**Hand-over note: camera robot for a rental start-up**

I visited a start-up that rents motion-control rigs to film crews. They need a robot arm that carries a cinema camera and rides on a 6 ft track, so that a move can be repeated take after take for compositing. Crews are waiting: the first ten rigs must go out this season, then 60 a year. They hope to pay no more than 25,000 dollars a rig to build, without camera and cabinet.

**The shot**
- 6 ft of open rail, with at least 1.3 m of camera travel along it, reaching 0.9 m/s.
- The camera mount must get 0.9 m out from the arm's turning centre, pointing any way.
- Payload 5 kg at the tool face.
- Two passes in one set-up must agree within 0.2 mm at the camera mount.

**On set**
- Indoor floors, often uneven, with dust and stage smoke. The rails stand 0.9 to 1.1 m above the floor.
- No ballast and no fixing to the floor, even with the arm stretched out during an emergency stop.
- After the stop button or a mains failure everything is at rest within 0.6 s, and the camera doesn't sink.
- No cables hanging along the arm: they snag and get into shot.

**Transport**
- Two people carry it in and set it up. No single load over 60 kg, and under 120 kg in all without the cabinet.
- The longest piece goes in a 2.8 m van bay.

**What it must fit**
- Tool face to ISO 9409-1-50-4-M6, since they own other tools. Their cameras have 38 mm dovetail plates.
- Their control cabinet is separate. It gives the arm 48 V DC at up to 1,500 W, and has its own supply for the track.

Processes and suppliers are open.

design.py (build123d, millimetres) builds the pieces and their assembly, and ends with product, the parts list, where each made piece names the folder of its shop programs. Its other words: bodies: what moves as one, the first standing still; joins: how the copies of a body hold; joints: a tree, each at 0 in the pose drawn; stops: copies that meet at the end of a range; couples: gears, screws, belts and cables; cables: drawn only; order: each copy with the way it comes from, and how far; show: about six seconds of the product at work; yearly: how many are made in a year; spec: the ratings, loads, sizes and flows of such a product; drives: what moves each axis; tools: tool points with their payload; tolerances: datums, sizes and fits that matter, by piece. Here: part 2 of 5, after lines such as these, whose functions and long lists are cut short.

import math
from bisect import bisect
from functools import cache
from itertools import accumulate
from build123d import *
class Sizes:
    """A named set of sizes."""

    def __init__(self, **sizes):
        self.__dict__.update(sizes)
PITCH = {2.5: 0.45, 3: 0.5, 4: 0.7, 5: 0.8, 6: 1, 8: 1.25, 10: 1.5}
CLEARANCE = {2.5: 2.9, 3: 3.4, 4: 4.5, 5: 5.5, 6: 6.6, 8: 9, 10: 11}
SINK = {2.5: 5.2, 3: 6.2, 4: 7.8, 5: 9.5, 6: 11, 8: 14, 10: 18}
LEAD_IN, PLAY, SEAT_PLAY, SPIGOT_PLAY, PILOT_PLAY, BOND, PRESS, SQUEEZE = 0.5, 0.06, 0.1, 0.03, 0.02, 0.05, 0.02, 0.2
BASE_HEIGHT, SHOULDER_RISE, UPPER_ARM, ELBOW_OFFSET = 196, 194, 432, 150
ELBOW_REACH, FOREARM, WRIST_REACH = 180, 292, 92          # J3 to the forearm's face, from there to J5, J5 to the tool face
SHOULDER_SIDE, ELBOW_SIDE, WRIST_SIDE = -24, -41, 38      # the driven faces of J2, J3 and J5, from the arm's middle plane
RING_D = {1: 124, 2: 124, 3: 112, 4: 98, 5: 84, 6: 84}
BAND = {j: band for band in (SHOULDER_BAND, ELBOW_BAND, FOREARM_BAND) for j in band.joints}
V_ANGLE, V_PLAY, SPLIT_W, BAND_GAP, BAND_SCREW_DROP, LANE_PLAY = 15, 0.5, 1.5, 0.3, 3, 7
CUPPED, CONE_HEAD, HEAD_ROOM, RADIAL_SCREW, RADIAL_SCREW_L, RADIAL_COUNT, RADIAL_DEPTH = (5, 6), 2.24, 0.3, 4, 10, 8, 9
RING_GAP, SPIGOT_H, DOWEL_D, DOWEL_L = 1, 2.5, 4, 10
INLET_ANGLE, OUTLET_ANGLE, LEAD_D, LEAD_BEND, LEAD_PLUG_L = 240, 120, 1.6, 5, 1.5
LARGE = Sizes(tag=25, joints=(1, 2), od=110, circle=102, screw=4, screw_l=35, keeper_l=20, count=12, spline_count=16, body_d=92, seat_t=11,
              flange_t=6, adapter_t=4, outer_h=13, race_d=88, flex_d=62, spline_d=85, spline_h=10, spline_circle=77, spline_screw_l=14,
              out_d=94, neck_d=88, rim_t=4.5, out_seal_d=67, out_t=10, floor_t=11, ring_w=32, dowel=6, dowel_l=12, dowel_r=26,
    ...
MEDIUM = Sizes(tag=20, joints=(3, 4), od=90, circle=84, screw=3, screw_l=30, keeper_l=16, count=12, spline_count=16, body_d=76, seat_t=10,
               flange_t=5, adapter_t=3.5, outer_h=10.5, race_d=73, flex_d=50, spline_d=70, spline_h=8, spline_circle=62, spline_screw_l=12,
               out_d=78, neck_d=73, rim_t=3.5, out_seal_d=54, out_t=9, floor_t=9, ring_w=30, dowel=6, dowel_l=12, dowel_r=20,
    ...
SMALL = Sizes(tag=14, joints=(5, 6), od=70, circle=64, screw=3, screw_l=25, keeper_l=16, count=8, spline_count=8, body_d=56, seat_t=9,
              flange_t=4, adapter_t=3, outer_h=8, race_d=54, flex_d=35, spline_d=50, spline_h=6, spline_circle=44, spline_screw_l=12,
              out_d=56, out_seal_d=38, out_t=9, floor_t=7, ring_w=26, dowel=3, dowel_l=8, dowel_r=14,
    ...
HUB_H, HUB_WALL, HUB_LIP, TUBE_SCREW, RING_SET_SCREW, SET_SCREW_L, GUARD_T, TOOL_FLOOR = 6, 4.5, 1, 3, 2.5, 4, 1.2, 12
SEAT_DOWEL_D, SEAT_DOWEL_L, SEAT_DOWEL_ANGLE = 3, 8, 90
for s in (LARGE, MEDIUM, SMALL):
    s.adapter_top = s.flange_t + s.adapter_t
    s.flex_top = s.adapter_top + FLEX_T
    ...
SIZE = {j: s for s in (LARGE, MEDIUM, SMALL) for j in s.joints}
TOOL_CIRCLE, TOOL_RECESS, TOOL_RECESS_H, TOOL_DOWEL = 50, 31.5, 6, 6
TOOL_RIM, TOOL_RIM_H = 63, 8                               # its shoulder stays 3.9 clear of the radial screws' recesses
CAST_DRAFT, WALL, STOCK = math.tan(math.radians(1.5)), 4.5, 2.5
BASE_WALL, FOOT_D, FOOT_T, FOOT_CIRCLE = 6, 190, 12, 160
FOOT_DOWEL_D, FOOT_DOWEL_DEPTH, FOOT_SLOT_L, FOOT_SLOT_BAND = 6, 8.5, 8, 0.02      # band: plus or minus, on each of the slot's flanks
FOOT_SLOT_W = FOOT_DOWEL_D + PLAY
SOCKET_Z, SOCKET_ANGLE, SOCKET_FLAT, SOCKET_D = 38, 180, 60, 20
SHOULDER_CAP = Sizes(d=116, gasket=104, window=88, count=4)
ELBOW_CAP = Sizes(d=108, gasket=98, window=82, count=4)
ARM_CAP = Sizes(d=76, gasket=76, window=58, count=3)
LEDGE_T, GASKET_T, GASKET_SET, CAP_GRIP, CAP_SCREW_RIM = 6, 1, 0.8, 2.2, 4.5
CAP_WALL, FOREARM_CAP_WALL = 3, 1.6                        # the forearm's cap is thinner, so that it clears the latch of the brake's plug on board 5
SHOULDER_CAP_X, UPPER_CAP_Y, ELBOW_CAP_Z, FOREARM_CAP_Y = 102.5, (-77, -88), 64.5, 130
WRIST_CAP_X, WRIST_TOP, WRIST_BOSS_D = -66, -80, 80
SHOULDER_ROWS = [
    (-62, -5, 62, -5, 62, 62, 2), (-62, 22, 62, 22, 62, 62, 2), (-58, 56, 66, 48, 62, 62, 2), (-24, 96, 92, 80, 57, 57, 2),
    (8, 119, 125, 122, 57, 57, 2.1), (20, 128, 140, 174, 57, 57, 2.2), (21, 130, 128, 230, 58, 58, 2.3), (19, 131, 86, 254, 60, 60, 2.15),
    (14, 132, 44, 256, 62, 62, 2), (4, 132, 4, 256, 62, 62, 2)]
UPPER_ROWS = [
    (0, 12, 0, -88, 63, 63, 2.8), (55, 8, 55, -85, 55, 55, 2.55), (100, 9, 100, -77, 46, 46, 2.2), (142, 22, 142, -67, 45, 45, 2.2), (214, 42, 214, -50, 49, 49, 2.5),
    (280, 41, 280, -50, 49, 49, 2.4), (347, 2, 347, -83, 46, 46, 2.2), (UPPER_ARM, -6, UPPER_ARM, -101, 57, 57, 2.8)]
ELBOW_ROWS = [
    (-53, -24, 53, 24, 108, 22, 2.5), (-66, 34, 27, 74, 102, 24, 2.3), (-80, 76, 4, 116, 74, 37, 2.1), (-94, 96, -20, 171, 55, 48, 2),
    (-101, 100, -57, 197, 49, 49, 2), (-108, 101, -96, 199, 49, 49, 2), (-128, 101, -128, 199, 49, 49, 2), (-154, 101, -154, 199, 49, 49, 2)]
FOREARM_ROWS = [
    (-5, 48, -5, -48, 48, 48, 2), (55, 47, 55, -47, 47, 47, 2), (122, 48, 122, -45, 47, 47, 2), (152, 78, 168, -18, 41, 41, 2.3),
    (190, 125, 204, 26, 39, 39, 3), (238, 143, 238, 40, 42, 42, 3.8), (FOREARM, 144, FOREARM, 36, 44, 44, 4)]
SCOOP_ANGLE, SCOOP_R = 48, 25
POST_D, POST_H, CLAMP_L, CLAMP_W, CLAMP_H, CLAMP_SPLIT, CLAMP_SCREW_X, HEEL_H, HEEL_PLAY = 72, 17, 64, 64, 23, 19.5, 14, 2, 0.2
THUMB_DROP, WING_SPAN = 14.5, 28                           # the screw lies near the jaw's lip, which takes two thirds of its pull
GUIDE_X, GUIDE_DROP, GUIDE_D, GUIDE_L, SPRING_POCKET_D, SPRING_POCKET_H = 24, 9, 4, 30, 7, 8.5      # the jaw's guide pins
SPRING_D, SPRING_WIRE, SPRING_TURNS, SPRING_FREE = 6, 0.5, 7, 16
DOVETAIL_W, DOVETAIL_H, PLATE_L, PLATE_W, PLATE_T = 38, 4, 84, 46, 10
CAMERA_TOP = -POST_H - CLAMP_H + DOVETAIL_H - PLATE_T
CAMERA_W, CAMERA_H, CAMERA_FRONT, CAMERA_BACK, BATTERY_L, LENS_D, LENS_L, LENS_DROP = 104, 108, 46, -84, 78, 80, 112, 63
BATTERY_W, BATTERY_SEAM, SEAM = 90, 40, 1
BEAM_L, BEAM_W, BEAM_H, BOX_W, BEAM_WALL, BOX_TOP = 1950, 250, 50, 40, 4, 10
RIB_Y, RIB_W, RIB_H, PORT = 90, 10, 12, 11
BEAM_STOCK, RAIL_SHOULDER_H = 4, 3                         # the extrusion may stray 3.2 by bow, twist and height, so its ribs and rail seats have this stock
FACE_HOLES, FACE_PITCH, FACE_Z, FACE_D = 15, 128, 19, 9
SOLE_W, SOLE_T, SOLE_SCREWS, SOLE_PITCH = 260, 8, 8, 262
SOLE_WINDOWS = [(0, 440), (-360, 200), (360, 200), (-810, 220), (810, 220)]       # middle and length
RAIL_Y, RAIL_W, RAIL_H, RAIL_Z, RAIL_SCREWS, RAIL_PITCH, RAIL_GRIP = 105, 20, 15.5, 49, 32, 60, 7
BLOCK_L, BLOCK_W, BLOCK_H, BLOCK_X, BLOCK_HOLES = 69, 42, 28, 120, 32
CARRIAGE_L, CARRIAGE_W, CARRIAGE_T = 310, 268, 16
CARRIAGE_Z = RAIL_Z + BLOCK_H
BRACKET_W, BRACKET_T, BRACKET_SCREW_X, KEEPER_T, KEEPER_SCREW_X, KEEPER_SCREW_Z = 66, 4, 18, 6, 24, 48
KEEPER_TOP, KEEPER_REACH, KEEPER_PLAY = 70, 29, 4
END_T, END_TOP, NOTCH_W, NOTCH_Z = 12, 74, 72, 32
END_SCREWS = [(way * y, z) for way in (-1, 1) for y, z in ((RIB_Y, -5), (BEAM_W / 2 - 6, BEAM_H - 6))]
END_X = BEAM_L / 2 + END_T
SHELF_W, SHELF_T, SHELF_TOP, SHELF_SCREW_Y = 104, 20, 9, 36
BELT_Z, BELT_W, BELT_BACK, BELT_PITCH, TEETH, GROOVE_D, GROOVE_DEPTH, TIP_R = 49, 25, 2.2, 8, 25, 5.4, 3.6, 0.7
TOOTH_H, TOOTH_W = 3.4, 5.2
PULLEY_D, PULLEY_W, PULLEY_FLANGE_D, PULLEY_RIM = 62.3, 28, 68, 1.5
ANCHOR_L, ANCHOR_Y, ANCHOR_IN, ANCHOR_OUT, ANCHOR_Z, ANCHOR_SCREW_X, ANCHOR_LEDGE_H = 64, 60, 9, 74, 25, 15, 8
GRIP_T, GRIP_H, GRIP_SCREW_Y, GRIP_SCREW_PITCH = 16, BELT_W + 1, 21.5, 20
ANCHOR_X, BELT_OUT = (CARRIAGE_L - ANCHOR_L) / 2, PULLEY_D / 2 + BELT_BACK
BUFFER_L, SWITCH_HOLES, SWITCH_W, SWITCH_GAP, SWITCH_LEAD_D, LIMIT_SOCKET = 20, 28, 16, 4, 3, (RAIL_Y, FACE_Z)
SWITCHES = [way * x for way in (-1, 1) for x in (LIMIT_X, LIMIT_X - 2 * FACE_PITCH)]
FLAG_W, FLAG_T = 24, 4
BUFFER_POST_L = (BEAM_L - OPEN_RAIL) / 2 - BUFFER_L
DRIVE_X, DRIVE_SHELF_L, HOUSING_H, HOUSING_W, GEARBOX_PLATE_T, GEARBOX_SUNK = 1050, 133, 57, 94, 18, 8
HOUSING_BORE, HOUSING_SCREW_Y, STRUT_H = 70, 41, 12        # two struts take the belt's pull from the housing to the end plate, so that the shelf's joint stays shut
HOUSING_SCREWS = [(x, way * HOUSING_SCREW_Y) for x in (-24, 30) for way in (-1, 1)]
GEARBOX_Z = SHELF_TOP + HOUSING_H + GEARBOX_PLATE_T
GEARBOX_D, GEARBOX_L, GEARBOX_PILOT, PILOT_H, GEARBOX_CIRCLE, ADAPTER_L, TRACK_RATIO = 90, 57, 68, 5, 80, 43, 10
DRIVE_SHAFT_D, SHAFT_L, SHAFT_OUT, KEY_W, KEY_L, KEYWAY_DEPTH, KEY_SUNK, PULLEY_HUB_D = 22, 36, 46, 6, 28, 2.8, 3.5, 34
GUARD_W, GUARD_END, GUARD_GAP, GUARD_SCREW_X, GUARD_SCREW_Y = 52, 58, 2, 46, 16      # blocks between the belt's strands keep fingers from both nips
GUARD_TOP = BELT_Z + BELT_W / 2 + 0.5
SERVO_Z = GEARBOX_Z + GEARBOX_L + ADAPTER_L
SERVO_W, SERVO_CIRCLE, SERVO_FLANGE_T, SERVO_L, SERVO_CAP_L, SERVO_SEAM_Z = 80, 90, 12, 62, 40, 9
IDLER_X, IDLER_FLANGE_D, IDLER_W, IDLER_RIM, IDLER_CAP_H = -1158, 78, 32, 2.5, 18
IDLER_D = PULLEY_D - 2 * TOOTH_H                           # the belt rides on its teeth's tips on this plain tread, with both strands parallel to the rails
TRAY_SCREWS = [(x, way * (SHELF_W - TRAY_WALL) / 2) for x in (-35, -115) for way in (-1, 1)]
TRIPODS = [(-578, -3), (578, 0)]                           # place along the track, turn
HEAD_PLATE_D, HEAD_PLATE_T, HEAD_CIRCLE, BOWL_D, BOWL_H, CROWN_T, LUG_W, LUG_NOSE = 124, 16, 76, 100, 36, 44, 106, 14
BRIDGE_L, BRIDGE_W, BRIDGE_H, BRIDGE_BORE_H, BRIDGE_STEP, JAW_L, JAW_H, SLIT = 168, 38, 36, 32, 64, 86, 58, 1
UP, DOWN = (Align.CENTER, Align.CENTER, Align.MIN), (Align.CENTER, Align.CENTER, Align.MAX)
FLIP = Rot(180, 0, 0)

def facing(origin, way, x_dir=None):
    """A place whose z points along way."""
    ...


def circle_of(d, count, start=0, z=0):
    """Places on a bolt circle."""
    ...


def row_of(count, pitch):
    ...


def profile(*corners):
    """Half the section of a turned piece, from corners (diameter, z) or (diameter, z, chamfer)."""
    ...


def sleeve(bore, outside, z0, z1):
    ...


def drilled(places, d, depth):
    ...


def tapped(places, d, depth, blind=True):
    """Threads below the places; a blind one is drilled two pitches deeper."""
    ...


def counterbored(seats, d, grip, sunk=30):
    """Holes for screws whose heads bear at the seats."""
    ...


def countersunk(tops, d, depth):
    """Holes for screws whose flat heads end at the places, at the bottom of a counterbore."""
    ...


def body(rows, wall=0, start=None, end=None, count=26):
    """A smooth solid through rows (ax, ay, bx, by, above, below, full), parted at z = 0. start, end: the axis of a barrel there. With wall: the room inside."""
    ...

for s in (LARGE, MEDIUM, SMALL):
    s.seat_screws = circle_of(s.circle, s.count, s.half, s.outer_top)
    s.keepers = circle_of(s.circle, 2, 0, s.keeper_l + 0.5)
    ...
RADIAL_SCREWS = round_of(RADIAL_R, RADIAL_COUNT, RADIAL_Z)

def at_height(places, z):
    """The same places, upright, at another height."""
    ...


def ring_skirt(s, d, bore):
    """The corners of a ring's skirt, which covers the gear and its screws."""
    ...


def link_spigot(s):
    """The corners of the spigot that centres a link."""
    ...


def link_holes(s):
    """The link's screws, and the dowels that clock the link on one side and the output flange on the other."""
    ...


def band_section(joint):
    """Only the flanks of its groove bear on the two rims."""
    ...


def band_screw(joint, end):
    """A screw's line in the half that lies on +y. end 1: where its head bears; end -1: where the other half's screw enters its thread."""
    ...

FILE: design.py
@cache
def make_ring_half(joint):
    band, d = BAND[joint], RING_D[joint]
    with BuildPart() as half:
        revolve(band_section(joint), Axis.Z)
        split(bisect_by=Plane.ZX.offset(SPLIT_W / 2))
        drilled([band_screw(joint, 1)], CLEARANCE[band.screw], band.grip)
        with BuildSketch(Plane(band_screw(joint, 1))):     # the head's recess is open to the side, so that it leaves no feather edge
            with Locations((band.hand * d / 4, 0)):
                SlotCenterToCenter(d / 2, SINK[band.screw])
        extrude(amount=d / 2, mode=Mode.SUBTRACT)
        tapped([band_screw(joint, -1)], band.screw, band.screw_l - band.grip + band.screw / 2, blind=False)
        drilled([band_screw(joint, -1)], round(band.screw - PITCH[band.screw], 1), d / 2)
    return half.part


def make_wrist_ring():
    s, d, bore = SMALL, RING_D[5], SMALL.pilot_d - 8
    with BuildPart() as ring:
        revolve(profile((s.out_d, s.out_top), *ring_skirt(s, d, s.out_d), (d, s.top, LEAD_IN), *link_spigot(s), (bore, s.top + SPIGOT_H, 1), (bore, s.out_top)), Axis.Z)
        link_holes(s)
        countersunk(RADIAL_SCREWS, RADIAL_SCREW, RADIAL_SCREW + 1)
    return ring.part


TOOL_TOP = SMALL.out_top + TOOL_FLOOR


@cache
def make_tool_flange():
    s, d, bore = SMALL, RING_D[6], SMALL.pilot_d - 8
    with BuildPart() as flange:
        revolve(profile((s.out_d, s.out_top), *ring_skirt(s, d, s.out_d), (d, TOOL_TOP - TOOL_RIM_H, 1), (TOOL_RIM, TOOL_TOP - TOOL_RIM_H),
                        (TOOL_RIM, TOOL_TOP, LEAD_IN), (TOOL_RECESS, TOOL_TOP, LEAD_IN), (TOOL_RECESS, TOOL_TOP - TOOL_RECESS_H),
                        (bore, TOOL_TOP - TOOL_RECESS_H), (bore, s.out_top)), Axis.Z)
        countersunk(RADIAL_SCREWS, RADIAL_SCREW, RADIAL_SCREW + 1)
        drilled([s.flange_dowel * FLIP], s.dowel, s.dowel_l / 2 + 0.5)
        tapped(circle_of(TOOL_CIRCLE, 4, 45, TOOL_TOP), 6, 8.2)
        drilled([Pos(TOOL_CIRCLE / 2, 0, TOOL_TOP)], TOOL_DOWEL, 7)
    return flange.part


# ---------------------------------------------------------------- links: cored castings, parted at z = 0
def seat_port(joint, at):
    """Where a cartridge sits in its link. at: the end face, z outward, x the way that the harness comes from. The slab leaves a wall round the spot face."""
    s = SIZE[joint]
    return Sizes(at=at * Rot(0, 0, -INLET_ANGLE), spot=RING_D[joint] + 4, slab=max(s.od + 26, RING_D[joint] + 12), steps=[(s.od, s.face), (s.body_d + 1, s.face + s.seat_t)], thick=s.face + s.seat_t,
                 screw=s.screw, holes=circle_of(s.circle, s.count, s.half, -s.face), hole_depth=s.seat_t, dowel=(Pos(0, 0, -s.face) * s.seat_dowel, SEAT_DOWEL_D, SEAT_DOWEL_L / 2 + 1),
                 lane=0, cored=False)


def flange_port(joint, at, lane=False):
    """Where a link flange or the wrist's ring is screwed to the link that it drives. lane: the face is milled right across the link, so that a ring's halves slide in."""
    s = SIZE[joint]
    return Sizes(at=at, spot=RING_D[joint] + 6, slab=RING_D[joint] + 12, steps=[(s.pilot_d, s.link_t)], thick=s.link_t,
                 screw=s.link_screw, holes=circle_of(s.link_circle, s.count, s.half), hole_depth=s.link_t, dowel=(Pos(s.link_circle / 2, 0), DOWEL_D, DOWEL_L / 2 + 1),
                 lane=(RING_D[joint] + 2 * LANE_PLAY) * lane, cored=False)


def cap_holes(cap, z=0):
    return circle_of(cap.window + 2 * CAP_SCREW_RIM, cap.count, 0, z)


def cap_port(cap, at, spot=None):
    """A service opening with a ledge for its cap."""
    return Sizes(at=at, cap=cap, spot=spot or cap.d + 0.6, slab=cap.d + 8, steps=[(cap.window, LEDGE_T)], thick=LEDGE_T,
                 screw=3, holes=cap_holes(cap), hole_depth=LEDGE_T, dowel=None, lane=0, cored=True)


def port_corners(port, stock=0):
    """The corners of a port's bore from its face inward, with stock left for machining."""
    corners, z = [], 0
    for d, depth in port.steps:
        corners += [(d - 2 * stock, stock - z) if stock else (d, -z, LEAD_IN), (d - 2 * stock, stock - depth)]
        z = depth
    return [*corners[:-1], (corners[-1][0], -z - 0.5), (0, -z - 0.5)]


def hollowed(room, ports):
    """The room inside a link, less the metal that its ports are cut in, and less a full wall under and beside each lane"""
    slabs = [Solid.make_cylinder(p.slab / 2, p.thick + 45, Plane(p.at * Pos(0, 0, -p.thick))) for p in ports]
    beds = [Solid.make_box(2 * p.lane, p.lane + 2 * WALL, WALL + 45, Plane(p.at * Pos(-p.lane, -p.lane / 2 - WALL, -WALL))) for p in ports if p.lane]
    return room.cut(*slabs, *beds)


def machined(ports):
    for port in ports:
        add(Solid.revolve(profile((0, 45), (port.spot, 45), (port.spot, 0), *port_corners(port)), 360, Axis.Z).moved(port.at * Rot(0, 0, 37)), mode=Mode.SUBTRACT)
        if port.lane:
            with Locations(port.at):
                Box(2 * port.lane, port.lane, 45, align=UP, mode=Mode.SUBTRACT)
    holes = [(port.at * hole, port.screw, port.hole_depth + 0.5) for port in ports for hole in port.holes]
    holes += [(at, d - PITCH[d], depth + 2 * PITCH[d]) for at, d, depth in holes]
    holes += [(port.at * port.dowel[0], *port.dowel[1:]) for port in ports if port.dowel]
    add([Solid.make_cylinder(d / 2, depth, Plane(at * FLIP)) for at, d, depth in holes], mode=Mode.SUBTRACT)


def scoop(x, y, way, side, inset=0):
    """What is left out of a link beside a joint: a flat at y, which climbs toward side from x on toward way. It has draft from the parting."""
    ramp, knee = math.radians(SCOOP_ANGLE), Vector(x + way * inset * 0.45, y + side * (STOCK - inset))
    corners = [knee + Vector(-way * 160, 0), knee, knee + Vector(way * math.cos(ramp), side * math.sin(ramp)) * 160, knee + Vector(-way * 160, side * 130)]
    outline = Face(Wire.make_polygon(corners))
    outline = outline.fillet_2d(SCOOP_R + inset, [outline.vertices().sort_by_distance(knee)[0]]).moved(Pos(-way * 0.5, side * 1.2))
    lean = Vector(way * 0.45, -side) * (80 * CAST_DRAFT)
    return Solid.extrude(outline, lean + Vector(0, 0, 80)).fuse(Solid.extrude(outline, lean - Vector(0, 0, 80)))


Z_UP = (0, 0, 1)
J2_FACE, J3_FACE = SHOULDER_SIDE + LARGE.top - LARGE.face, ELBOW_SIDE + MEDIUM.top - MEDIUM.face
J4_FACE, J5_FACE = MEDIUM.top - MEDIUM.face - ELBOW_REACH, WRIST_SIDE + SMALL.top - SMALL.face
J1_FACE, J6_FACE = BASE_HEIGHT - LARGE.top + LARGE.face, WRIST_REACH - TOOL_TOP + SMALL.face
SEAT = {1: seat_port(1, Pos(0, 0, J1_FACE) * Rot(0, 0, SOCKET_ANGLE)),
        2: seat_port(2, facing((J2_FACE, SHOULDER_RISE, 0), (-1, 0, 0), (0, -1, 0))),
        3: seat_port(3, facing((0, 0, J3_FACE), (0, 0, -1), (0, 1, 0))),
        4: seat_port(4, facing((J4_FACE, ELBOW_OFFSET, 0), (-1, 0, 0), (0, -1, 0))),
        5: seat_port(5, facing((FOREARM, J5_FACE, 0), (0, -1, 0), (-1, 0, 0))),
        6: seat_port(6, facing((J6_FACE, 0, 0), (1, 0, 0), (0, 1, 0)))}
FLANGE = {1: flange_port(1, facing((0, 0, 0), (0, -1, 0), Z_UP)),
          2: flange_port(2, facing((0, SHOULDER_SIDE, 0), (0, 1, 0), Z_UP), lane=True),
          3: flange_port(3, facing((UPPER_ARM, ELBOW_SIDE, 0), (0, 1, 0), Z_UP), lane=True),
          4: flange_port(4, facing((0, 0, 0), (-1, 0, 0), Z_UP)),
          5: flange_port(5, facing((0, WRIST_SIDE, 0), (0, 1, 0), Z_UP))}
CAP = {"Shoulder cap": cap_port(SHOULDER_CAP, facing((SHOULDER_CAP_X, SHOULDER_RISE, 0), (1, 0, 0), (0, 1, 0))),
       "Lower arm cap": cap_port(ARM_CAP, facing((0, UPPER_CAP_Y[0], 0), (0, -1, 0), (1, 0, 0))),
       "Upper arm cap": cap_port(ARM_CAP, facing((UPPER_ARM, UPPER_CAP_Y[1], 0), (0, -1, 0), (-1, 0, 0))),
       "Elbow cap": cap_port(ELBOW_CAP, facing((0, 0, ELBOW_CAP_Z), Z_UP, (0, 1, 0))),
       "Forearm cap": cap_port(ARM_CAP, facing((FOREARM, FOREARM_CAP_Y, 0), (0, 1, 0), (-1, 0, 0))),
       "Wrist cap": cap_port(ARM_CAP, facing((WRIST_CAP_X, 0, 0), (-1, 0, 0), Z_UP), RING_D[6] + 4)}
PORTS = {"Shoulder": [FLANGE[1], SEAT[2], CAP["Shoulder cap"]],
         "Upper arm": [FLANGE[2], FLANGE[3], CAP["Lower arm cap"], CAP["Upper arm cap"]],
         "Elbow": [SEAT[3], SEAT[4], CAP["Elbow cap"]],
         "Forearm": [FLANGE[4], SEAT[5], CAP["Forearm cap"]],
         "Wrist": [FLANGE[5], SEAT[6], CAP["Wrist cap"]]}
SCOOPS = {"Upper arm": [(76, SHOULDER_SIDE, 1, 1), (UPPER_ARM - 74, ELBOW_SIDE, -1, 1)], "Forearm": [(FOREARM - 66, J5_FACE, -1, -1)]}


@cache
def skin(link, wall=0):
    """A link's outer body, or the body that lies a wall inside it."""
    if link == "Wrist":
        with BuildPart() as wrist:
            with Locations(facing((WRIST_CAP_X - 5, 0, 0), (1, 0, 0), (0, -1, 0))):
                Cylinder(RING_D[6] / 2 - wall, J6_FACE - WRIST_CAP_X + 10, align=UP)
            with Locations(facing((0, 0, 0), (0, 1, 0), (1, 0, 0))):
                Cylinder(WRIST_BOSS_D / 2 - wall, WRIST_SIDE + 5, align=UP)
        return wrist.part.solid()
    rows, ends, count = {"Shoulder": (SHOULDER_ROWS, (None, None), 26), "Upper arm": (UPPER_ROWS, ("y", "y"), 38),
                         "Elbow": (ELBOW_ROWS, ("z", None), 30), "Forearm": (FOREARM_ROWS, (None, "y"), 34)}[link]
    return body(rows, wall, *ends, count)


@cache
def blank(link):
    """A link's outside as it is cast."""
    return skin(link).cut(*[scoop(*cut) for cut in SCOOPS[link]]) if link in SCOOPS else skin(link)


@cache
def room(link):
    """The hollow that the core leaves."""
    inside = skin(link, WALL)
    return hollowed(inside.cut(*[scoop(*cut, WALL) for cut in SCOOPS[link]]) if link in SCOOPS else inside, PORTS[link])


def cast_link(link):
    outside, inside = blank(link), room(link)
    with BuildPart() as casting:
        add(outside)
        add(inside, mode=Mode.SUBTRACT)
        machined(PORTS[link])
    return casting.part


def make_shoulder():
    return cast_link("Shoulder")


def make_upper_arm():
    return cast_link("Upper arm")


def make_elbow():
    return cast_link("Elbow")


def make_forearm():
    return cast_link("Forearm")


def make_wrist():
    return cast_link("Wrist")


def cap_screws(cap):
    return cap_holes(cap, GASKET_SET + CAP_GRIP)


def make_cap(link, name):
    """A service cap, flush with its link's skin; z = 0 is the ledge."""
    port, home = CAP[name], CAP[name].at.inverse()
    hollow = skin(link, FOREARM_CAP_WALL if link == "Forearm" else CAP_WALL).moved(home) & Solid.make_cylinder(port.cap.window / 2, 45, Plane.XY.rotated((0, 0, 37)))
    outside = skin(link).moved(home)
    with BuildPart() as cap:
        with Locations(Pos(0, 0, GASKET_SET) * Rot(0, 0, 37)):
            Cylinder(port.cap.d / 2, 45, align=UP)
        add(outside, mode=Mode.INTERSECT)
        add(hollow, mode=Mode.SUBTRACT)
        counterbored(cap_screws(port.cap), 3, CAP_GRIP + 1, 45)
        if port.cap is not ARM_CAP:                        # notches, where the counterbores would leave a feather edge
            with Locations(*cap_screws(port.cap)):
                Box(15, SINK[3], 45, align=(Align.MIN, Align.CENTER, Align.MIN), mode=Mode.SUBTRACT)
    return cap.part


def make_wrist_cap():
    high = WRIST_CAP_X - WRIST_TOP
    with BuildPart() as cap:
        revolve(profile((ARM_CAP.window, GASKET_SET), (RING_D[6], GASKET_SET), (RING_D[6], high), (0, high), (0, high - 3), (ARM_CAP.window, high - 3)), Axis.Z)
        fillet(cap.edges().filter_by(GeomType.CIRCLE).group_by(Axis.Z)[-1], 3)
        counterbored(cap_screws(ARM_CAP), 3, CAP_GRIP + 1)
    return cap.part


@cache
def make_gasket(cap):
    with BuildPart() as gasket:
        revolve(sleeve(cap.window, cap.gasket, 0, GASKET_T), Axis.Z)
        drilled(cap_holes(cap, GASKET_T), CLEARANCE[3], GASKET_T)
    return gasket.part


FOOT_SCREWS, FOOT_DOWELS = circle_of(FOOT_CIRCLE, 4, 45, FOOT_T), circle_of(FOOT_CIRCLE, 2, 90)
FOOT_HOLE, FOOT_SLOT = FOOT_DOWELS
BASE_SOCKET = Rot(0, 0, SOCKET_ANGLE) * facing((SOCKET_FLAT, 0, SOCKET_Z), (1, 0, 0), (0, 0, -1))


def make_base():
    port, d = SEAT[1], RING_D[1]
    inside, under = d - 2 * BASE_WALL, J1_FACE - port.thick
    bore = [(c[0], J1_FACE + c[1], *c[2:]) for c in port_corners(port)[:-2]]
    with BuildPart() as base:
        revolve(profile((inside, 0), (FOOT_D, 0, LEAD_IN), (FOOT_D, FOOT_T, 1.5), (d, FOOT_T, 4), (d, J1_FACE, LEAD_IN), *bore, (LARGE.body_d + 1, under), (inside, under, 3)), Axis.Z)
        tapped([port.at * hole for hole in port.holes], port.screw, 9)
        drilled([port.at * port.dowel[0]], *port.dowel[1:])
        drilled(FOOT_SCREWS, CLEARANCE[8], FOOT_T)
        drilled([FOOT_HOLE * FLIP], FOOT_DOWEL_D, FOOT_DOWEL_DEPTH)
        with BuildSketch(Plane(FOOT_SLOT)):
            SlotOverall(FOOT_SLOT_L, FOOT_SLOT_W)
        extrude(amount=FOOT_DOWEL_DEPTH, mode=Mode.SUBTRACT)
        drilled([BASE_SOCKET * Pos(0, 0, 5)], SOCKET_D + 8, 5)
        drilled([BASE_SOCKET], SOCKET_D, BASE_WALL + 2)
    return base.part


def make_base_socket():
    with BuildPart() as socket:
        revolve(profile((0, -12), (SOCKET_D, -12, 0.6), (SOCKET_D, 0), (26, 0), (26, 4), (20, 4), (20, 12), (0, 12)), Axis.Z)
    return socket.part


def make_arm_plug():
    with BuildPart() as plug:
        revolve(profile((20, 4), (28, 4), (28, 18, 1), (24, 18), (24, 22), (0, 22), (0, 12), (20, 12)), Axis.Z)
        with Locations((0, 0, 22)):
            Sphere(11.5)
        with Locations(Pos(0, 0, 22) * Rot(0, 50, 0)):
            Cylinder(10.5, 20, align=UP)
        drilled([Pos(0, 0, 12)], 20, 8)
    return plug.part


# ---------------------------------------------------------------- camera mount and camera: z = 0 at the tool face, the lens along x
POST_SCREWS = [p * FLIP for p in circle_of(TOOL_CIRCLE, 4, 45, -9.5)]
CLAMP_SCREWS = [Pos(x, 0, -POST_H - 5) * FLIP for x in (-CLAMP_SCREW_X, CLAMP_SCREW_X)]
THUMB_SCREW = facing((0, CLAMP_W / 2, -POST_H - THUMB_DROP), (0, 1, 0), (1, 0, 0))
GUIDES = [facing((x, CLAMP_SPLIT - SLIT, -POST_H - GUIDE_DROP), (0, 1, 0)) for x in (-GUIDE_X, GUIDE_X)]      # on the body's face
GUIDE_DEPTH = GUIDE_L - (CLAMP_W / 2 - CLAMP_SPLIT + SLIT)
DOVETAIL_TOP = -POST_H - CLAMP_H + DOVETAIL_H


def make_mount_post():
    with BuildPart() as post:
        revolve(profile((0, -POST_H), (POST_D, -POST_H, 1), (POST_D, 0, 1), (TOOL_RECESS - PLAY, 0), (TOOL_RECESS - PLAY, 4, LEAD_IN), (0, 4)), Axis.Z)
        counterbored(POST_SCREWS, 6, 9.5)
        tapped([p * Pos(0, 0, -5) for p in CLAMP_SCREWS], 5, 13)
        drilled([Pos(TOOL_CIRCLE / 2, 0, 0)], TOOL_DOWEL, 7)
    return post.part


def dovetail():
    """The 38 mm Arca-Swiss dovetail, along x."""
    wide, narrow, low = DOVETAIL_W / 2, DOVETAIL_W / 2 - DOVETAIL_H, DOVETAIL_TOP - DOVETAIL_H
    return Face(Wire.make_polygon([(0, -wide, DOVETAIL_TOP), (0, wide, DOVETAIL_TOP), (0, narrow, low), (0, -narrow, low)]))


def make_clamp_body():
    with BuildPart() as clamp:
        with Locations((0, -CLAMP_W / 2, -POST_H)):
            Box(CLAMP_L, CLAMP_W / 2 + CLAMP_SPLIT - SLIT, CLAMP_H, align=(Align.CENTER, Align.MIN, Align.MAX))
        extrude(dovetail(), CLAMP_L, both=True, mode=Mode.SUBTRACT)
        with Locations((0, 0, DOVETAIL_TOP)):
            Box(CLAMP_L, CLAMP_W, DOVETAIL_H, align=(Align.CENTER, Align.MIN, Align.MAX), mode=Mode.SUBTRACT)
        counterbored(CLAMP_SCREWS, 5, 5)
        tapped([THUMB_SCREW * Pos(0, 0, CLAMP_SPLIT - SLIT - CLAMP_W / 2)], 6, 14)
        drilled(GUIDES, SPRING_POCKET_D, SPRING_POCKET_H)
        drilled(GUIDES, GUIDE_D, GUIDE_DEPTH + 1)
    return clamp.part


def make_clamp_jaw():
    """Slides on two pins, and two springs open it. The thumb screw rocks it onto its heel, and then presses its lip on the dovetail."""
    low, top, lip, heel = DOVETAIL_TOP - DOVETAIL_H, -POST_H - 0.3, DOVETAIL_W / 2 - DOVETAIL_H, CLAMP_SPLIT - SLIT + HEEL_PLAY
    with BuildPart() as jaw:
        with BuildSketch(Plane.YZ):
            Polygon((heel, top), (heel, top - HEEL_H), (CLAMP_SPLIT, top - HEEL_H), (CLAMP_SPLIT, low + CLAMP_SPLIT - lip), (lip + 0.6, low + 0.6), (lip + 0.6, low),
                    (CLAMP_W / 2, low), (CLAMP_W / 2, top), align=None)
        extrude(amount=CLAMP_L / 2, both=True)
        drilled([THUMB_SCREW], CLEARANCE[6], CLAMP_W / 2 - CLAMP_SPLIT)
        drilled([p * FLIP for p in GUIDES], GUIDE_D + 0.2, GUIDE_L)
    return jaw.part


def make_jaw_spring():
    """As it sits between its pocket's floor and the shut jaw."""
    rise = SPRING_POCKET_H + SLIT - SPRING_WIRE
    with BuildPart() as spring:
        with BuildLine() as coil:
            Helix(rise / SPRING_TURNS, rise, (SPRING_D - SPRING_WIRE) / 2, (0, 0, SPRING_WIRE / 2))
        with BuildSketch(Plane(coil.line @ 0, z_dir=coil.line % 0)):
            Circle(SPRING_WIRE / 2)
        sweep(is_frenet=True)
    return spring.part


def make_thumb_screw():
    with BuildPart() as screw:
        revolve(profile((0, -25), (6, -25, 0.6), (6, 0), (10, 0), (10, 22), (15, 24), (15, 44, 1.5), (0, 44)), Axis.Z)
        with BuildSketch(Plane.XZ), Locations((0, 34.5)):
            RectangleRounded(WING_SPAN, 18, 5)
        extrude(amount=2.5, both=True)
    return screw.part


def make_camera_plate():
    with BuildPart() as plate:
        with Locations((0, 0, CAMERA_TOP)):
            Box(PLATE_L, PLATE_W, PLATE_T - DOVETAIL_H - 0.5, align=UP)
            Box(PLATE_L, DOVETAIL_W - 2 * DOVETAIL_H - 1, PLATE_T - DOVETAIL_H, align=UP)
        with BuildSketch(Plane.YZ):
            wide, rise = DOVETAIL_W / 2, DOVETAIL_H + 0.5
            Polygon((-wide + rise, DOVETAIL_TOP - rise), (wide - rise, DOVETAIL_TOP - rise), (wide - 0.5, DOVETAIL_TOP - 0.5), (wide - 0.5, DOVETAIL_TOP),
                    (0.5 - wide, DOVETAIL_TOP), (0.5 - wide, DOVETAIL_TOP - 0.5), align=None)
        extrude(amount=PLATE_L / 2, both=True)
        with Locations((-PLATE_L / 2 + 4, 0, DOVETAIL_TOP), (PLATE_L / 2 - 4, 0, DOVETAIL_TOP)):      # stops that keep it in a slack clamp
            Cylinder(2.5, 2.5, align=UP)
    return plate.part


LENS_AXIS = facing((CAMERA_FRONT, 0, CAMERA_TOP - LENS_DROP), (1, 0, 0))


def make_camera():
    middle = (CAMERA_FRONT + CAMERA_BACK) / 2
    with BuildPart() as camera:
        with Locations((middle, 0, CAMERA_TOP)):
            Box(CAMERA_FRONT - CAMERA_BACK, CAMERA_W, CAMERA_H, align=DOWN)
        fillet(camera.edges(), 7)
        with Locations((CAMERA_BACK + 20, 0, CAMERA_TOP - 8)):
            Box(34, 70, 26, align=UP)
        for side in (-1, 1):
            flank = Plane((middle, side * CAMERA_W / 2, CAMERA_TOP - CAMERA_H / 2), x_dir=(1, 0, 0), z_dir=(0, side, 0))
            with BuildSketch(flank):
                with Locations((-22, -side * 12)):
                    RectangleRounded(62, 52, 4)
                with Locations((36, side * 18)):
                    Circle(13)
            extrude(amount=3)
            with BuildSketch(flank):
                with Locations((-22, side * 32)), GridLocations(9, 0, 6, 1):
                    Rectangle(4, 20)
            extrude(amount=-2, mode=Mode.SUBTRACT)
        with Locations(LENS_AXIS):
            Cylinder(38, 10, align=UP)
    return camera.part

def make_battery():
    high = CAMERA_H + 6
    with BuildPart() as battery:
        with Locations((CAMERA_BACK - BATTERY_L / 2, 0, CAMERA_TOP + 10)):
            Box(BATTERY_L, BATTERY_W, high, align=DOWN)
        fillet(battery.edges().filter_by(Axis.X), 8)
        with Locations((CAMERA_BACK - BATTERY_L - 4, 0, CAMERA_TOP - 82)):
            Box(12, 78, 36)
        with BuildSketch(Plane.YZ.offset(CAMERA_BACK - BATTERY_SEAM)):      # the seam between the pack and its mount
            with Locations((0, CAMERA_TOP + 10 - high / 2)):
                Rectangle(BATTERY_W, high)
                RectangleRounded(BATTERY_W - 2 * SEAM, high - 2 * SEAM, 8 - SEAM, mode=Mode.SUBTRACT)
        extrude(amount=SEAM, mode=Mode.SUBTRACT)
        with BuildSketch(Plane.XZ):                        # the cover of the mount's sockets, on each side
            with Locations((CAMERA_BACK - BATTERY_SEAM / 2, CAMERA_TOP - 70)):
                RectangleRounded(BATTERY_SEAM - 8, 44, 4)
        extrude(amount=BATTERY_W / 2 + 3, both=True)
    return battery.part


def make_lens():
    with BuildPart() as lens:
        revolve(profile((0, 10), (64, 10), (64, 22), (76, 26), (76, 44), (72, 44), (72, 50), (LENS_D + 2, 50), (LENS_D + 2, 62), (74, 62), (74, 76), (LENS_D, 80),
                        (LENS_D, LENS_L, 1.5), (LENS_D - 8, LENS_L), (LENS_D - 20, LENS_L - 10), (30, LENS_L - 6), (0, LENS_L - 5)), Axis.Z)
    return lens.part


# ---------------------------------------------------------------- track
RAIL_HOLES = row_of(RAIL_SCREWS, RAIL_PITCH)
SOLE_HOLES = [Pos(x, y, -RIB_H) * FLIP for x in row_of(SOLE_SCREWS, SOLE_PITCH) for y in (-RIB_Y, RIB_Y)]
SWITCH_SCREWS = [Pos(x + dx, ANCHOR_Y, BEAM_WALL) for x in SWITCHES for dx in row_of(2, SWITCH_HOLES)]
LEAD_HOLES = [facing((x, BEAM_W / 2 - BOX_W, FACE_Z), (0, -1, 0)) for x in SWITCHES]
HEAD_SCREWS = circle_of(HEAD_CIRCLE, 4, 45)


def beam_section():
    """The extrusion with its stock: two closed boxes joined by a floor, on two ribs."""
    box_y = (BEAM_W - BOX_W) / 2
    with BuildSketch() as cut:
        Rectangle(BEAM_W, BEAM_WALL, align=(Align.CENTER, Align.MIN))
        with Locations((-box_y, 0), (box_y, 0)):
            Rectangle(BOX_W, RAIL_Z + BEAM_STOCK, align=(Align.CENTER, Align.MIN))
        with Locations((-RIB_Y, 0), (RIB_Y, 0)):
            Rectangle(RIB_W, RIB_H + BEAM_STOCK, align=(Align.CENTER, Align.MAX))
        inner, outer, roof = BEAM_W / 2 - BOX_W + BEAM_WALL, BEAM_W / 2 - BEAM_WALL, BEAM_H - BOX_TOP
        hollow = [(inner, BEAM_WALL), (outer, BEAM_WALL), (outer, BEAM_H - PORT - 2), (BEAM_W / 2 - PORT, BEAM_H - PORT), (BEAM_W / 2 - PORT - 2, roof), (inner, roof)]
        Polygon(*hollow, align=None, mode=Mode.SUBTRACT)
        Polygon(*[(-y, z) for y, z in hollow[::-1]], align=None, mode=Mode.SUBTRACT)
    return cut.sketch


def make_beam():
    outline = Plane.YZ * beam_section()
    with BuildPart() as beam:
        extrude(outline, BEAM_L / 2, both=True)
        with BuildSketch(Plane.YZ):                        # what is milled off: the ribs' stock, and the top down to a seat and a shoulder for each rail
            inner, outer, shoulder, top = RAIL_Y - (RAIL_W + SEAT_PLAY) / 2, RAIL_Y + (RAIL_W + SEAT_PLAY) / 2, RAIL_Z + RAIL_SHOULDER_H, RAIL_Z + BEAM_STOCK
            Polygon((0, shoulder), (inner, shoulder), (inner, RAIL_Z), (outer, RAIL_Z), (outer, BEAM_H), (BEAM_W / 2, BEAM_H), (BEAM_W / 2, top), (0, top), align=None)
            mirror(about=Plane.YZ)
            with Locations((0, -RIB_H)):
                Rectangle(BEAM_W, BEAM_STOCK, align=(Align.CENTER, Align.MAX))
        extrude(amount=BEAM_L / 2, both=True, mode=Mode.SUBTRACT)
        tapped([Pos(x, y, RAIL_Z) for x in RAIL_HOLES for y in (-RAIL_Y, RAIL_Y)], 5, BOX_TOP, blind=False)
        tapped(SOLE_HOLES, 5, 10)
        tapped(SWITCH_SCREWS, 3, BEAM_WALL, blind=False)
        tapped([facing((way * BEAM_L / 2, y, z), (way, 0, 0)) for way in (-1, 1) for y, z in END_SCREWS], 5, 14)
        drilled([facing((x, way * BEAM_W / 2, FACE_Z), (0, way, 0)) for way in (-1, 1) for x in row_of(FACE_HOLES, FACE_PITCH)], FACE_D, BEAM_WALL)
        drilled(LEAD_HOLES, FACE_D, BEAM_WALL)
    return beam.part


def make_sole_plate():
    with BuildPart() as sole:
        with BuildSketch():
            Rectangle(BEAM_L, SOLE_W)
            for x, length in SOLE_WINDOWS:
                with Locations((x, 0)):
                    RectangleRounded(length, 2 * RIB_Y - 40, 20, mode=Mode.SUBTRACT)
        extrude(amount=SOLE_T)
        drilled(at_height(SOLE_HOLES, SOLE_T), CLEARANCE[5], SOLE_T)
        tapped([Pos(x, 0, SOLE_T) * p for x, _ in TRIPODS for p in HEAD_SCREWS], 6, SOLE_T, blind=False)
    return sole.part


def rail_section(play=0):
    half, waist = RAIL_W / 2 + play, RAIL_W / 2 - 2.5 + play
    side = [(half, 0), (half, 5), (waist, 7.5), (waist, 9.5), (half, 12), (half, RAIL_H - 1), (half - 1, RAIL_H + play)]
    return Face(Wire.make_polygon([(0, y, z) for y, z in side] + [(0, -y, z) for y, z in side[::-1]]))


def make_rail():
    with BuildPart() as rail:
        extrude(rail_section(), BEAM_L / 2, both=True)
        counterbored([Pos(x, 0, RAIL_GRIP) for x in RAIL_HOLES], 5, RAIL_GRIP)
    return rail.part


BLOCK_SCREWS = [Pos(x, y) for x in row_of(2, BLOCK_HOLES) for y in row_of(2, BLOCK_HOLES)]
BLOCKS = [Pos(x, y) for y in (-RAIL_Y, RAIL_Y) for x in (-BLOCK_X, BLOCK_X)]


def make_guide_block():
    with BuildPart() as block:
        with Locations((0, 0, BLOCK_H)):
            Box(BLOCK_L - 20, BLOCK_W, BLOCK_H - 6, align=DOWN)
        with Locations((0, 0, BLOCK_H - 1)):
            Box(BLOCK_L, BLOCK_W - 1, BLOCK_H - 7, align=DOWN)
        extrude(rail_section(0.04), BLOCK_L, both=True, mode=Mode.SUBTRACT)
        drilled(at_height(BLOCK_SCREWS, BLOCK_H), 5, 7.5)
    return block.part


CARRIAGE_SCREWS = [b * p * Pos(0, 0, 9.5) for b in BLOCKS for p in BLOCK_SCREWS]
ANCHOR_SCREWS = [Pos(x + dx, ANCHOR_Y, CARRIAGE_T) for x in (-ANCHOR_X, ANCHOR_X) for dx in (-ANCHOR_SCREW_X, ANCHOR_SCREW_X)]
GRIP_Z = BELT_Z - GRIP_H / 2
FLAG_Y = ANCHOR_OUT - FLAG_W / 2
FLAG_SCREWS = [Pos(x, FLAG_Y, ANCHOR_Z) * FLIP for x in (-ANCHOR_SCREW_X, ANCHOR_SCREW_X)]
GRIP_SCREWS = [Pos(x, GRIP_SCREW_Y, GRIP_Z + GRIP_H) for x in row_of(3, GRIP_SCREW_PITCH)]
BRACKETS = [Rot(0, 0, turn) * Pos(x, -CARRIAGE_W / 2, 0) for turn in (0, 180) for x in (-BLOCK_X, BLOCK_X)]
BRACKET_SCREWS = [facing((x, -BRACKET_T, CARRIAGE_Z + CARRIAGE_T / 2), (0, -1, 0)) for x in (-BRACKET_SCREW_X + 12, BRACKET_SCREW_X - 12)]
KEEPER_SCREWS = [facing((x, -BRACKET_T, KEEPER_SCREW_Z), (0, -1, 0)) for x in (-KEEPER_SCREW_X, KEEPER_SCREW_X)]


def make_carriage():
    """Shuts the mouth of the arm's base, which holds board 1."""
    with BuildPart() as plate:
        Box(CARRIAGE_L, CARRIAGE_W, CARRIAGE_T, align=UP)
        chamfer(plate.edges().filter_by(Axis.Z), 2)
        counterbored(CARRIAGE_SCREWS, 5, 9.5)
        drilled(ANCHOR_SCREWS, CLEARANCE[8], CARRIAGE_T)
        drilled([Pos(x, 0) * p for x in (-ANCHOR_X, ANCHOR_X) for p in at_height(GRIP_SCREWS, CARRIAGE_T)], SINK[6], CARRIAGE_T)      # the way for the grips' screws
        tapped(at_height(FOOT_SCREWS, CARRIAGE_T), 8, CARRIAGE_T, blind=False)
        drilled(at_height(FOOT_DOWELS, CARRIAGE_T), FOOT_DOWEL_D, FOOT_DOWEL_DEPTH)
        tapped([Pos(0, 0, -CARRIAGE_Z) * b * p * Pos(0, 0, -BRACKET_T) for b in BRACKETS for p in BRACKET_SCREWS], 4, 10)
        tapped([facing((x, way * CARRIAGE_W / 2, CARRIAGE_T / 2), (0, way, 0)) for x in (-26, 26) for way in (-1, 1)], 8, 14)
    return plate.part


def make_bracket():
    half, top = BRACKET_W / 2, CARRIAGE_Z + CARRIAGE_T - 1
    with BuildPart() as bracket:
        with BuildSketch(Plane.XZ) as plan:
            Polygon((-half, top), (-half, 42), (-half + 4, 26), (-half + 14, 26), (-12, 52), (12, 52), (half - 14, 26), (half - 4, 26), (half, 42), (half, top), align=None)
            fillet(plan.vertices(), 4)
            with Locations((0, 64)):
                SlotOverall(28, 7, mode=Mode.SUBTRACT)
        extrude(amount=BRACKET_T)
        drilled(BRACKET_SCREWS + KEEPER_SCREWS, CLEARANCE[4], BRACKET_T)
    return bracket.part


def make_keeper():
    """Hooks under the beam, so that the carriage can't leave the track; its play clears the extrusion's unmachined underside."""
    low = 2 - RIB_H
    with BuildPart() as keeper:
        with BuildSketch(Plane.YZ):
            Polygon((0, KEEPER_TOP), (0, low), (KEEPER_REACH, low), (KEEPER_REACH, -KEEPER_PLAY), (KEEPER_T, -KEEPER_PLAY), (KEEPER_T, KEEPER_TOP), align=None)
        extrude(amount=BRACKET_W / 2, both=True)
        tapped([p * Pos(0, 0, -BRACKET_T) for p in KEEPER_SCREWS], 4, KEEPER_T, blind=False)
    return keeper.part


def make_belt_anchor():
    """The belt's end and its grip are pushed together into the channel between the wall and the ledge, so that the teeth can't lift out."""
    ledge = PULLEY_D / 2 - GRIP_T - SEAT_PLAY
    with BuildPart() as anchor:
        with BuildSketch(Plane.YZ):
            Polygon((ANCHOR_IN, ANCHOR_Z), (ANCHOR_OUT, ANCHOR_Z), (ANCHOR_OUT, CARRIAGE_Z), (BELT_OUT, CARRIAGE_Z), (BELT_OUT, GRIP_Z), (ledge, GRIP_Z),
                    (ledge, GRIP_Z + ANCHOR_LEDGE_H), (ANCHOR_IN, GRIP_Z + ANCHOR_LEDGE_H), align=None)
        extrude(amount=ANCHOR_L / 2, both=True)
        tapped([Pos(x, ANCHOR_Y, CARRIAGE_Z) for x in (-ANCHOR_SCREW_X, ANCHOR_SCREW_X)], 8, 16)
        tapped(at_height(GRIP_SCREWS, GRIP_Z), 6, GRIP_Z - ANCHOR_Z, blind=False)
        with Locations((0, FLAG_Y, ANCHOR_Z)):             # the flag's rebate
            Box(ANCHOR_L, FLAG_W + 1, FLAG_T, align=UP, mode=Mode.SUBTRACT)
        tapped([p * Pos(0, 0, -FLAG_T) for p in FLAG_SCREWS], 4, 10)
    return anchor.part


def make_switch_flag():
    """Spans both belt anchors, flush with their undersides."""
    with BuildPart() as flag:
        with Locations((0, FLAG_Y, ANCHOR_Z)):
            Box(CARRIAGE_L, FLAG_W, FLAG_T, align=UP)
        countersunk([Pos(x, 0) * p for x in (-ANCHOR_X, ANCHOR_X) for p in FLAG_SCREWS], 4, FLAG_T)
    return flag.part


GRIP_GROOVES = row_of(ANCHOR_L // BELT_PITCH, BELT_PITCH)


def make_belt_grip():
    """Has a groove for each of eight teeth of the HTD 8M belt, chamfered for the fillets at their roots."""
    face = PULLEY_D / 2
    with BuildPart() as grip:
        with BuildSketch(Plane.XY.offset(GRIP_Z)) as plan:
            with Locations((0, face)):
                Rectangle(ANCHOR_L, GRIP_T, align=(Align.CENTER, Align.MAX))
            with Locations(*[(x, face) for x in GRIP_GROOVES]):
                RectangleRounded(GROOVE_D, 2 * GROOVE_DEPTH, 2.5, mode=Mode.SUBTRACT)
            chamfer(plan.vertices().group_by(Axis.Y)[-1].sort_by(Axis.X)[1:-1], TIP_R)
        extrude(amount=GRIP_H)
        drilled(GRIP_SCREWS, CLEARANCE[6], GRIP_H)
    return grip.part


def make_belt():
    """The belt's back, and the teeth that ride on the idler."""
    with BuildPart() as belt:
        with BuildSketch():
            SlotCenterToCenter(DRIVE_X - IDLER_X, 2 * BELT_OUT)
            SlotCenterToCenter(DRIVE_X - IDLER_X, PULLEY_D, mode=Mode.SUBTRACT)
            with Locations(*[Pos((IDLER_X - DRIVE_X) / 2, 0) * Rot(0, 0, 180 + turn) * Pos(IDLER_D / 2 + TOOTH_W / 2, 0) for turn in row_of(TEETH // 2 + 1, 360 / TEETH)]):
                Circle(TOOTH_W / 2)
        extrude(amount=BELT_W / 2, both=True)
    return belt.part


OUTWARD = Rot(0, 90, 0)
SHELF_SCREWS = [facing((7, y, SHELF_TOP - SHELF_T / 2), (-1, 0, 0)) for y in (-SHELF_SCREW_Y, 0, SHELF_SCREW_Y)]
END_PLATE_SCREWS = [Pos(END_T - 6, y, z) * OUTWARD for y, z in END_SCREWS]
STRUT_SCREWS = [facing((0, y, SHELF_TOP + HOUSING_H - STRUT_H / 2), (-1, 0, 0)) for y in (-HOUSING_SCREW_Y, HOUSING_SCREW_Y)]


def make_end_plate(drive):
    """x = 0 at the beam's end. drive: 1 at the servo, -1 at the idler, where the plate is turned round."""
    low, half = -RIB_H - SOLE_T, SOLE_W / 2
    with BuildPart() as plate:
        with BuildSketch(Plane.YZ) as plan:
            Polygon((-half, low), (half, low), (half, END_TOP - 12), (half - 12, END_TOP), (NOTCH_W / 2, END_TOP), (NOTCH_W / 2, NOTCH_Z),
                    (-NOTCH_W / 2, NOTCH_Z), (-NOTCH_W / 2, END_TOP), (12 - half, END_TOP), (-half, END_TOP - 12), align=None)
            fillet([v for v in plan.vertices() if abs(v.Y - NOTCH_Z) < 0.1], 7)
        extrude(amount=END_T)
        counterbored(END_PLATE_SCREWS, 5, END_T - 6)
        counterbored(SHELF_SCREWS, 6, END_T - 7)
        drilled([Pos(END_T, drive * ANCHOR_Y, BELT_Z) * OUTWARD], CLEARANCE[6], END_T)
        if drive > 0:
            tapped([Pos(END_T, *LIMIT_SOCKET) * OUTWARD], 10, END_T, blind=False)
            drilled(STRUT_SCREWS, CLEARANCE[5], END_T)
    return plate.part


def make_buffer_post():
    with BuildPart() as post:
        revolve(profile((0, 0), (18, 0, LEAD_IN), (18, BUFFER_POST_L, LEAD_IN), (0, BUFFER_POST_L)), Axis.Z)
        tapped([Pos(0, 0, BUFFER_POST_L), FLIP], 6, 15)
    return post.part


def make_buffer():
    with BuildPart() as buffer:
        revolve(profile((0, -12), (6, -12, 0.6), (6, 0), (20, 0), (20, BUFFER_L, 3), (0, BUFFER_L)), Axis.Z)
    return buffer.part


def make_limit_switch():
    with BuildPart() as switch:
        Box(SWITCH_HOLES + 12, SWITCH_W, 6, align=UP)
        Box(SWITCH_HOLES - 10, SWITCH_W, ANCHOR_Z - BEAM_WALL - SWITCH_GAP, align=UP)
        drilled([Pos(x, 0, 6) for x in row_of(2, SWITCH_HOLES)], CLEARANCE[3], 6)
    return switch.part


def make_lead_grommet():
    with BuildPart() as grommet:
        revolve(profile((SWITCH_LEAD_D, -BEAM_WALL - 1), (FACE_D + SQUEEZE, -BEAM_WALL - 1, LEAD_IN), (FACE_D + SQUEEZE, 0), (FACE_D + 4, 0), (FACE_D + 4, 2, LEAD_IN), (SWITCH_LEAD_D, 2)), Axis.Z)
    return grommet.part


def make_limit_socket():
    with BuildPart() as socket:
        revolve(profile((0, -END_T - 2), (10, -END_T - 2, 0.6), (10, 0), (14, 0), (14, 4), (9, 4), (9, 13), (0, 13)), Axis.Z)
    return socket.part


def shelf(length):
    """A plate that stands out from an end plate; x = 0 at the plate's outer face."""
    with Locations((0, 0, SHELF_TOP)):
        Box(length, SHELF_W, SHELF_T, align=(Align.MIN, Align.CENTER, Align.MAX))
    tapped([Pos(-7, 0, 0) * p for p in SHELF_SCREWS], 6, 17)


HOUSING_BOLTS = [Pos(x, y, SHELF_TOP - 4) * FLIP for x, y in HOUSING_SCREWS]
GEARBOX_SCREWS = [p * FLIP for p in circle_of(GEARBOX_CIRCLE, 4, 0, GEARBOX_Z - 10)]
GUARD_SCREWS = [Pos(-GUARD_SCREW_X, y, SHELF_TOP - 13) * FLIP for y in (-GUARD_SCREW_Y, GUARD_SCREW_Y)]
SERVO_SCREWS = circle_of(SERVO_CIRCLE, 4, 45, SERVO_Z + SERVO_FLANGE_T)
TRAY_BOLTS = [Pos(x, y, SHELF_TOP - 13) * FLIP for x, y in TRAY_SCREWS]


def make_drive_shelf():
    with BuildPart() as plate:
        shelf(DRIVE_SHELF_L)
        fillet(plate.edges().filter_by(Axis.Z).group_by(Axis.X)[-1], 8)
        counterbored([Pos(DRIVE_X - END_X, 0, 0) * p for p in HOUSING_BOLTS], 6, 4)
        counterbored([Pos(DRIVE_X - END_X, 0, 0) * p for p in GUARD_SCREWS], 5, 13)
    return plate.part


def nip_guard(way, wheel_d, z):
    """The outline of a block that fills the room before a wheel, on the side way."""
    with BuildSketch(Plane.XY.offset(z)) as outline:
        with Locations((way * GUARD_END / 2, 0)):
            RectangleRounded(GUARD_END, GUARD_W, 4)
        Circle(wheel_d / 2 + GUARD_GAP, mode=Mode.SUBTRACT)
        fillet(outline.vertices().group_by(Axis.X)[-(way < 0)], 1)
    return outline.sketch


def make_nip_guard():
    outline = nip_guard(-1, PULLEY_FLANGE_D, SHELF_TOP)
    with BuildPart() as guard:
        extrude(outline, GUARD_TOP - SHELF_TOP)
        tapped([p * FLIP for p in at_height(GUARD_SCREWS, SHELF_TOP)], 5, 10)
    return guard.part


def make_pulley_housing():
    with BuildPart() as housing:
        with BuildSketch(Plane.XY.offset(SHELF_TOP)) as plan:
            with Locations((4, 0)):
                RectangleRounded(72, HOUSING_W, 6)
            Circle(HOUSING_BORE / 2, mode=Mode.SUBTRACT)
            Rectangle(40, HOUSING_BORE, align=(Align.MAX, Align.CENTER), mode=Mode.SUBTRACT)
        extrude(amount=HOUSING_H)
        with BuildSketch(Plane.XY.offset(SHELF_TOP + HOUSING_H)):
            Rectangle(DRIVE_X - END_X, HOUSING_W, align=(Align.MAX, Align.CENTER))
            Rectangle(DRIVE_X - END_X, HOUSING_BORE, align=(Align.MAX, Align.CENTER), mode=Mode.SUBTRACT)
        extrude(amount=-STRUT_H)
        drilled(at_height(HOUSING_BOLTS, SHELF_TOP + HOUSING_H), CLEARANCE[6], HOUSING_H)
        tapped([Pos(END_X - DRIVE_X, 0) * p for p in STRUT_SCREWS], 5, 15)
    return housing.part


def make_gearbox_plate():
    with BuildPart() as plate:
        with BuildSketch(Plane.XY.offset(GEARBOX_Z + GEARBOX_SUNK)):
            RectangleRounded(HOUSING_W + 4, HOUSING_W + 4, 6)
            Circle(PULLEY_HUB_D / 2 + 3, mode=Mode.SUBTRACT)
        extrude(amount=-GEARBOX_PLATE_T - GEARBOX_SUNK)
        drilled([Pos(0, 0, GEARBOX_Z + GEARBOX_SUNK)], GEARBOX_D + 1, GEARBOX_SUNK)
        drilled([Pos(0, 0, GEARBOX_Z)], GEARBOX_PILOT, PILOT_H + 0.5)
        counterbored(GEARBOX_SCREWS, 6, 10)
        tapped([p * FLIP for p in at_height(HOUSING_BOLTS, GEARBOX_Z - GEARBOX_PLATE_T)], 6, 12.5)
    return plate.part


def make_gearbox_housing():
    top = GEARBOX_Z + GEARBOX_L
    with BuildPart() as housing:
        revolve(profile((30.1, GEARBOX_Z - PILOT_H), (GEARBOX_PILOT - PLAY, GEARBOX_Z - PILOT_H, LEAD_IN), (GEARBOX_PILOT - PLAY, GEARBOX_Z), (GEARBOX_D, GEARBOX_Z),
                        (GEARBOX_D, top), (60.1, top), (60.1, GEARBOX_Z + 20), (30.1, GEARBOX_Z + 20)), Axis.Z)
        drilled([p * FLIP for p in at_height(GEARBOX_SCREWS, GEARBOX_Z)], 6, 12)
    return housing.part


def make_gearbox_adapter():
    low = GEARBOX_Z + GEARBOX_L
    with BuildPart() as adapter:
        revolve(profile((0, low), (GEARBOX_D, low), (GEARBOX_D, low + 9, 2), (70, low + 9), (70, low + 17), (0, low + 17)), Axis.Z)
        with BuildSketch(Plane.XY.offset(low + 17)):
            RectangleRounded(92, 92, 8)
        extrude(amount=ADAPTER_L - 17)
        drilled([Pos(0, 0, SERVO_Z)], 70, 4)
        drilled([Pos(0, 0, SERVO_Z)], 34.1, ADAPTER_L)
        drilled(at_height(SERVO_SCREWS, SERVO_Z), 5, 12)
    return adapter.part


PULLEY_BOTTOM, SHAFT_END = BELT_Z - PULLEY_W / 2 - PULLEY_RIM, GEARBOX_Z - SHAFT_OUT
PULLEY_H, KEY_AT = SHAFT_END + SHAFT_L - PULLEY_BOTTOM, Pos(DRIVE_SHAFT_D / 2 - KEY_SUNK, 0, SHAFT_END + SHAFT_L / 2)


def make_gearbox_shaft():
    top = GEARBOX_Z + GEARBOX_L - 0.05
    with BuildPart() as shaft:
        revolve(profile((0, SHAFT_END), (DRIVE_SHAFT_D - PRESS, SHAFT_END, LEAD_IN), (DRIVE_SHAFT_D - PRESS, SHAFT_END + SHAFT_L), (30, SHAFT_END + SHAFT_L), (30, GEARBOX_Z + 20.05),
                        (60, GEARBOX_Z + 20.05), (60, top), (12.1, top), (12.1, top - 20), (0, top - 20)), Axis.Z)
        with Locations(KEY_AT):
            Box(KEY_W, KEY_W, KEY_L, align=(Align.MIN, Align.CENTER, Align.CENTER), mode=Mode.SUBTRACT)
        drilled([Pos(0, 0, SHAFT_END) * FLIP], 8, 19)
    return shaft.part


def make_gearbox_sun():
    low = GEARBOX_Z + GEARBOX_L
    with BuildPart() as sun:
        revolve(profile((0, low - 19), (12, low - 19), (12, low + 0.05), (34, low + 0.05), (34, SERVO_Z - 5), (19, SERVO_Z - 5), (19, SERVO_Z - 36), (0, SERVO_Z - 36)), Axis.Z)
    return sun.part


def make_key():
    with BuildPart() as key:
        Box(KEY_W, KEY_W, KEY_L, align=(Align.MIN, Align.CENTER, Align.CENTER))
    return key.part


def make_servo_flange():
    with BuildPart() as flange:
        with BuildSketch(Plane.XY.offset(SERVO_Z)):
            RectangleRounded(SERVO_W, SERVO_W, 5)
        extrude(amount=SERVO_FLANGE_T)
        revolve(sleeve(0, 70 - PLAY, SERVO_Z - 3, SERVO_Z), Axis.Z)
        drilled([Pos(0, 0, SERVO_Z + SERVO_FLANGE_T)], 19.1, SERVO_FLANGE_T + 3)
        drilled(SERVO_SCREWS, CLEARANCE[5], SERVO_FLANGE_T)
    return flange.part


def servo_outline(z):
    with BuildSketch(Plane.XY.offset(z)) as outline:
        Rectangle(SERVO_W, SERVO_W)
        with PolarLocations(SERVO_CIRCLE / 2 + 5, 4, 45):
            RectangleRounded(21, 24, 4, mode=Mode.SUBTRACT)
    return outline.sketch


def make_servo_stator():
    low = SERVO_Z + SERVO_FLANGE_T
    outline = servo_outline(low)
    with BuildPart() as stator:
        extrude(outline, SERVO_L)
        drilled([Pos(0, 0, low + SERVO_L)], 42, SERVO_L)
    return stator.part


def make_servo_cap():
    low = SERVO_Z + SERVO_FLANGE_T + SERVO_L
    outline = servo_outline(low)
    seam = Pos(0, 0, SERVO_SEAM_Z) * (outline - offset(outline, -SEAM))      # between the end shield and the encoder's cover
    with BuildPart() as cap:
        extrude(outline, SERVO_CAP_L - 12)
        extrude(seam, SEAM, (0, 0, 1), mode=Mode.SUBTRACT)
        revolve(profile((0, low), (76, low), (76, low + SERVO_CAP_L, 4), (0, low + SERVO_CAP_L)), Axis.Z)
        with Locations(Pos(30, 0, low + 22) * OUTWARD):
            Cylinder(12, 24, align=UP)
            with Locations((0, 0, 24)):
                Cylinder(15, 20, align=UP)
        drilled([Pos(0, 0, low + 12)], 19.1, 12)
    return cap.part


def make_servo_rotor():
    low = SERVO_Z + SERVO_FLANGE_T
    with BuildPart() as rotor:
        revolve(profile((0, SERVO_Z - 35), (19, SERVO_Z - 35, LEAD_IN), (19, low + 0.05), (41, low + 0.05), (41, low + SERVO_L - 0.05), (19, low + SERVO_L - 0.05),
                        (19, low + SERVO_L + 10), (0, low + SERVO_L + 10)), Axis.Z)
    return rotor.part
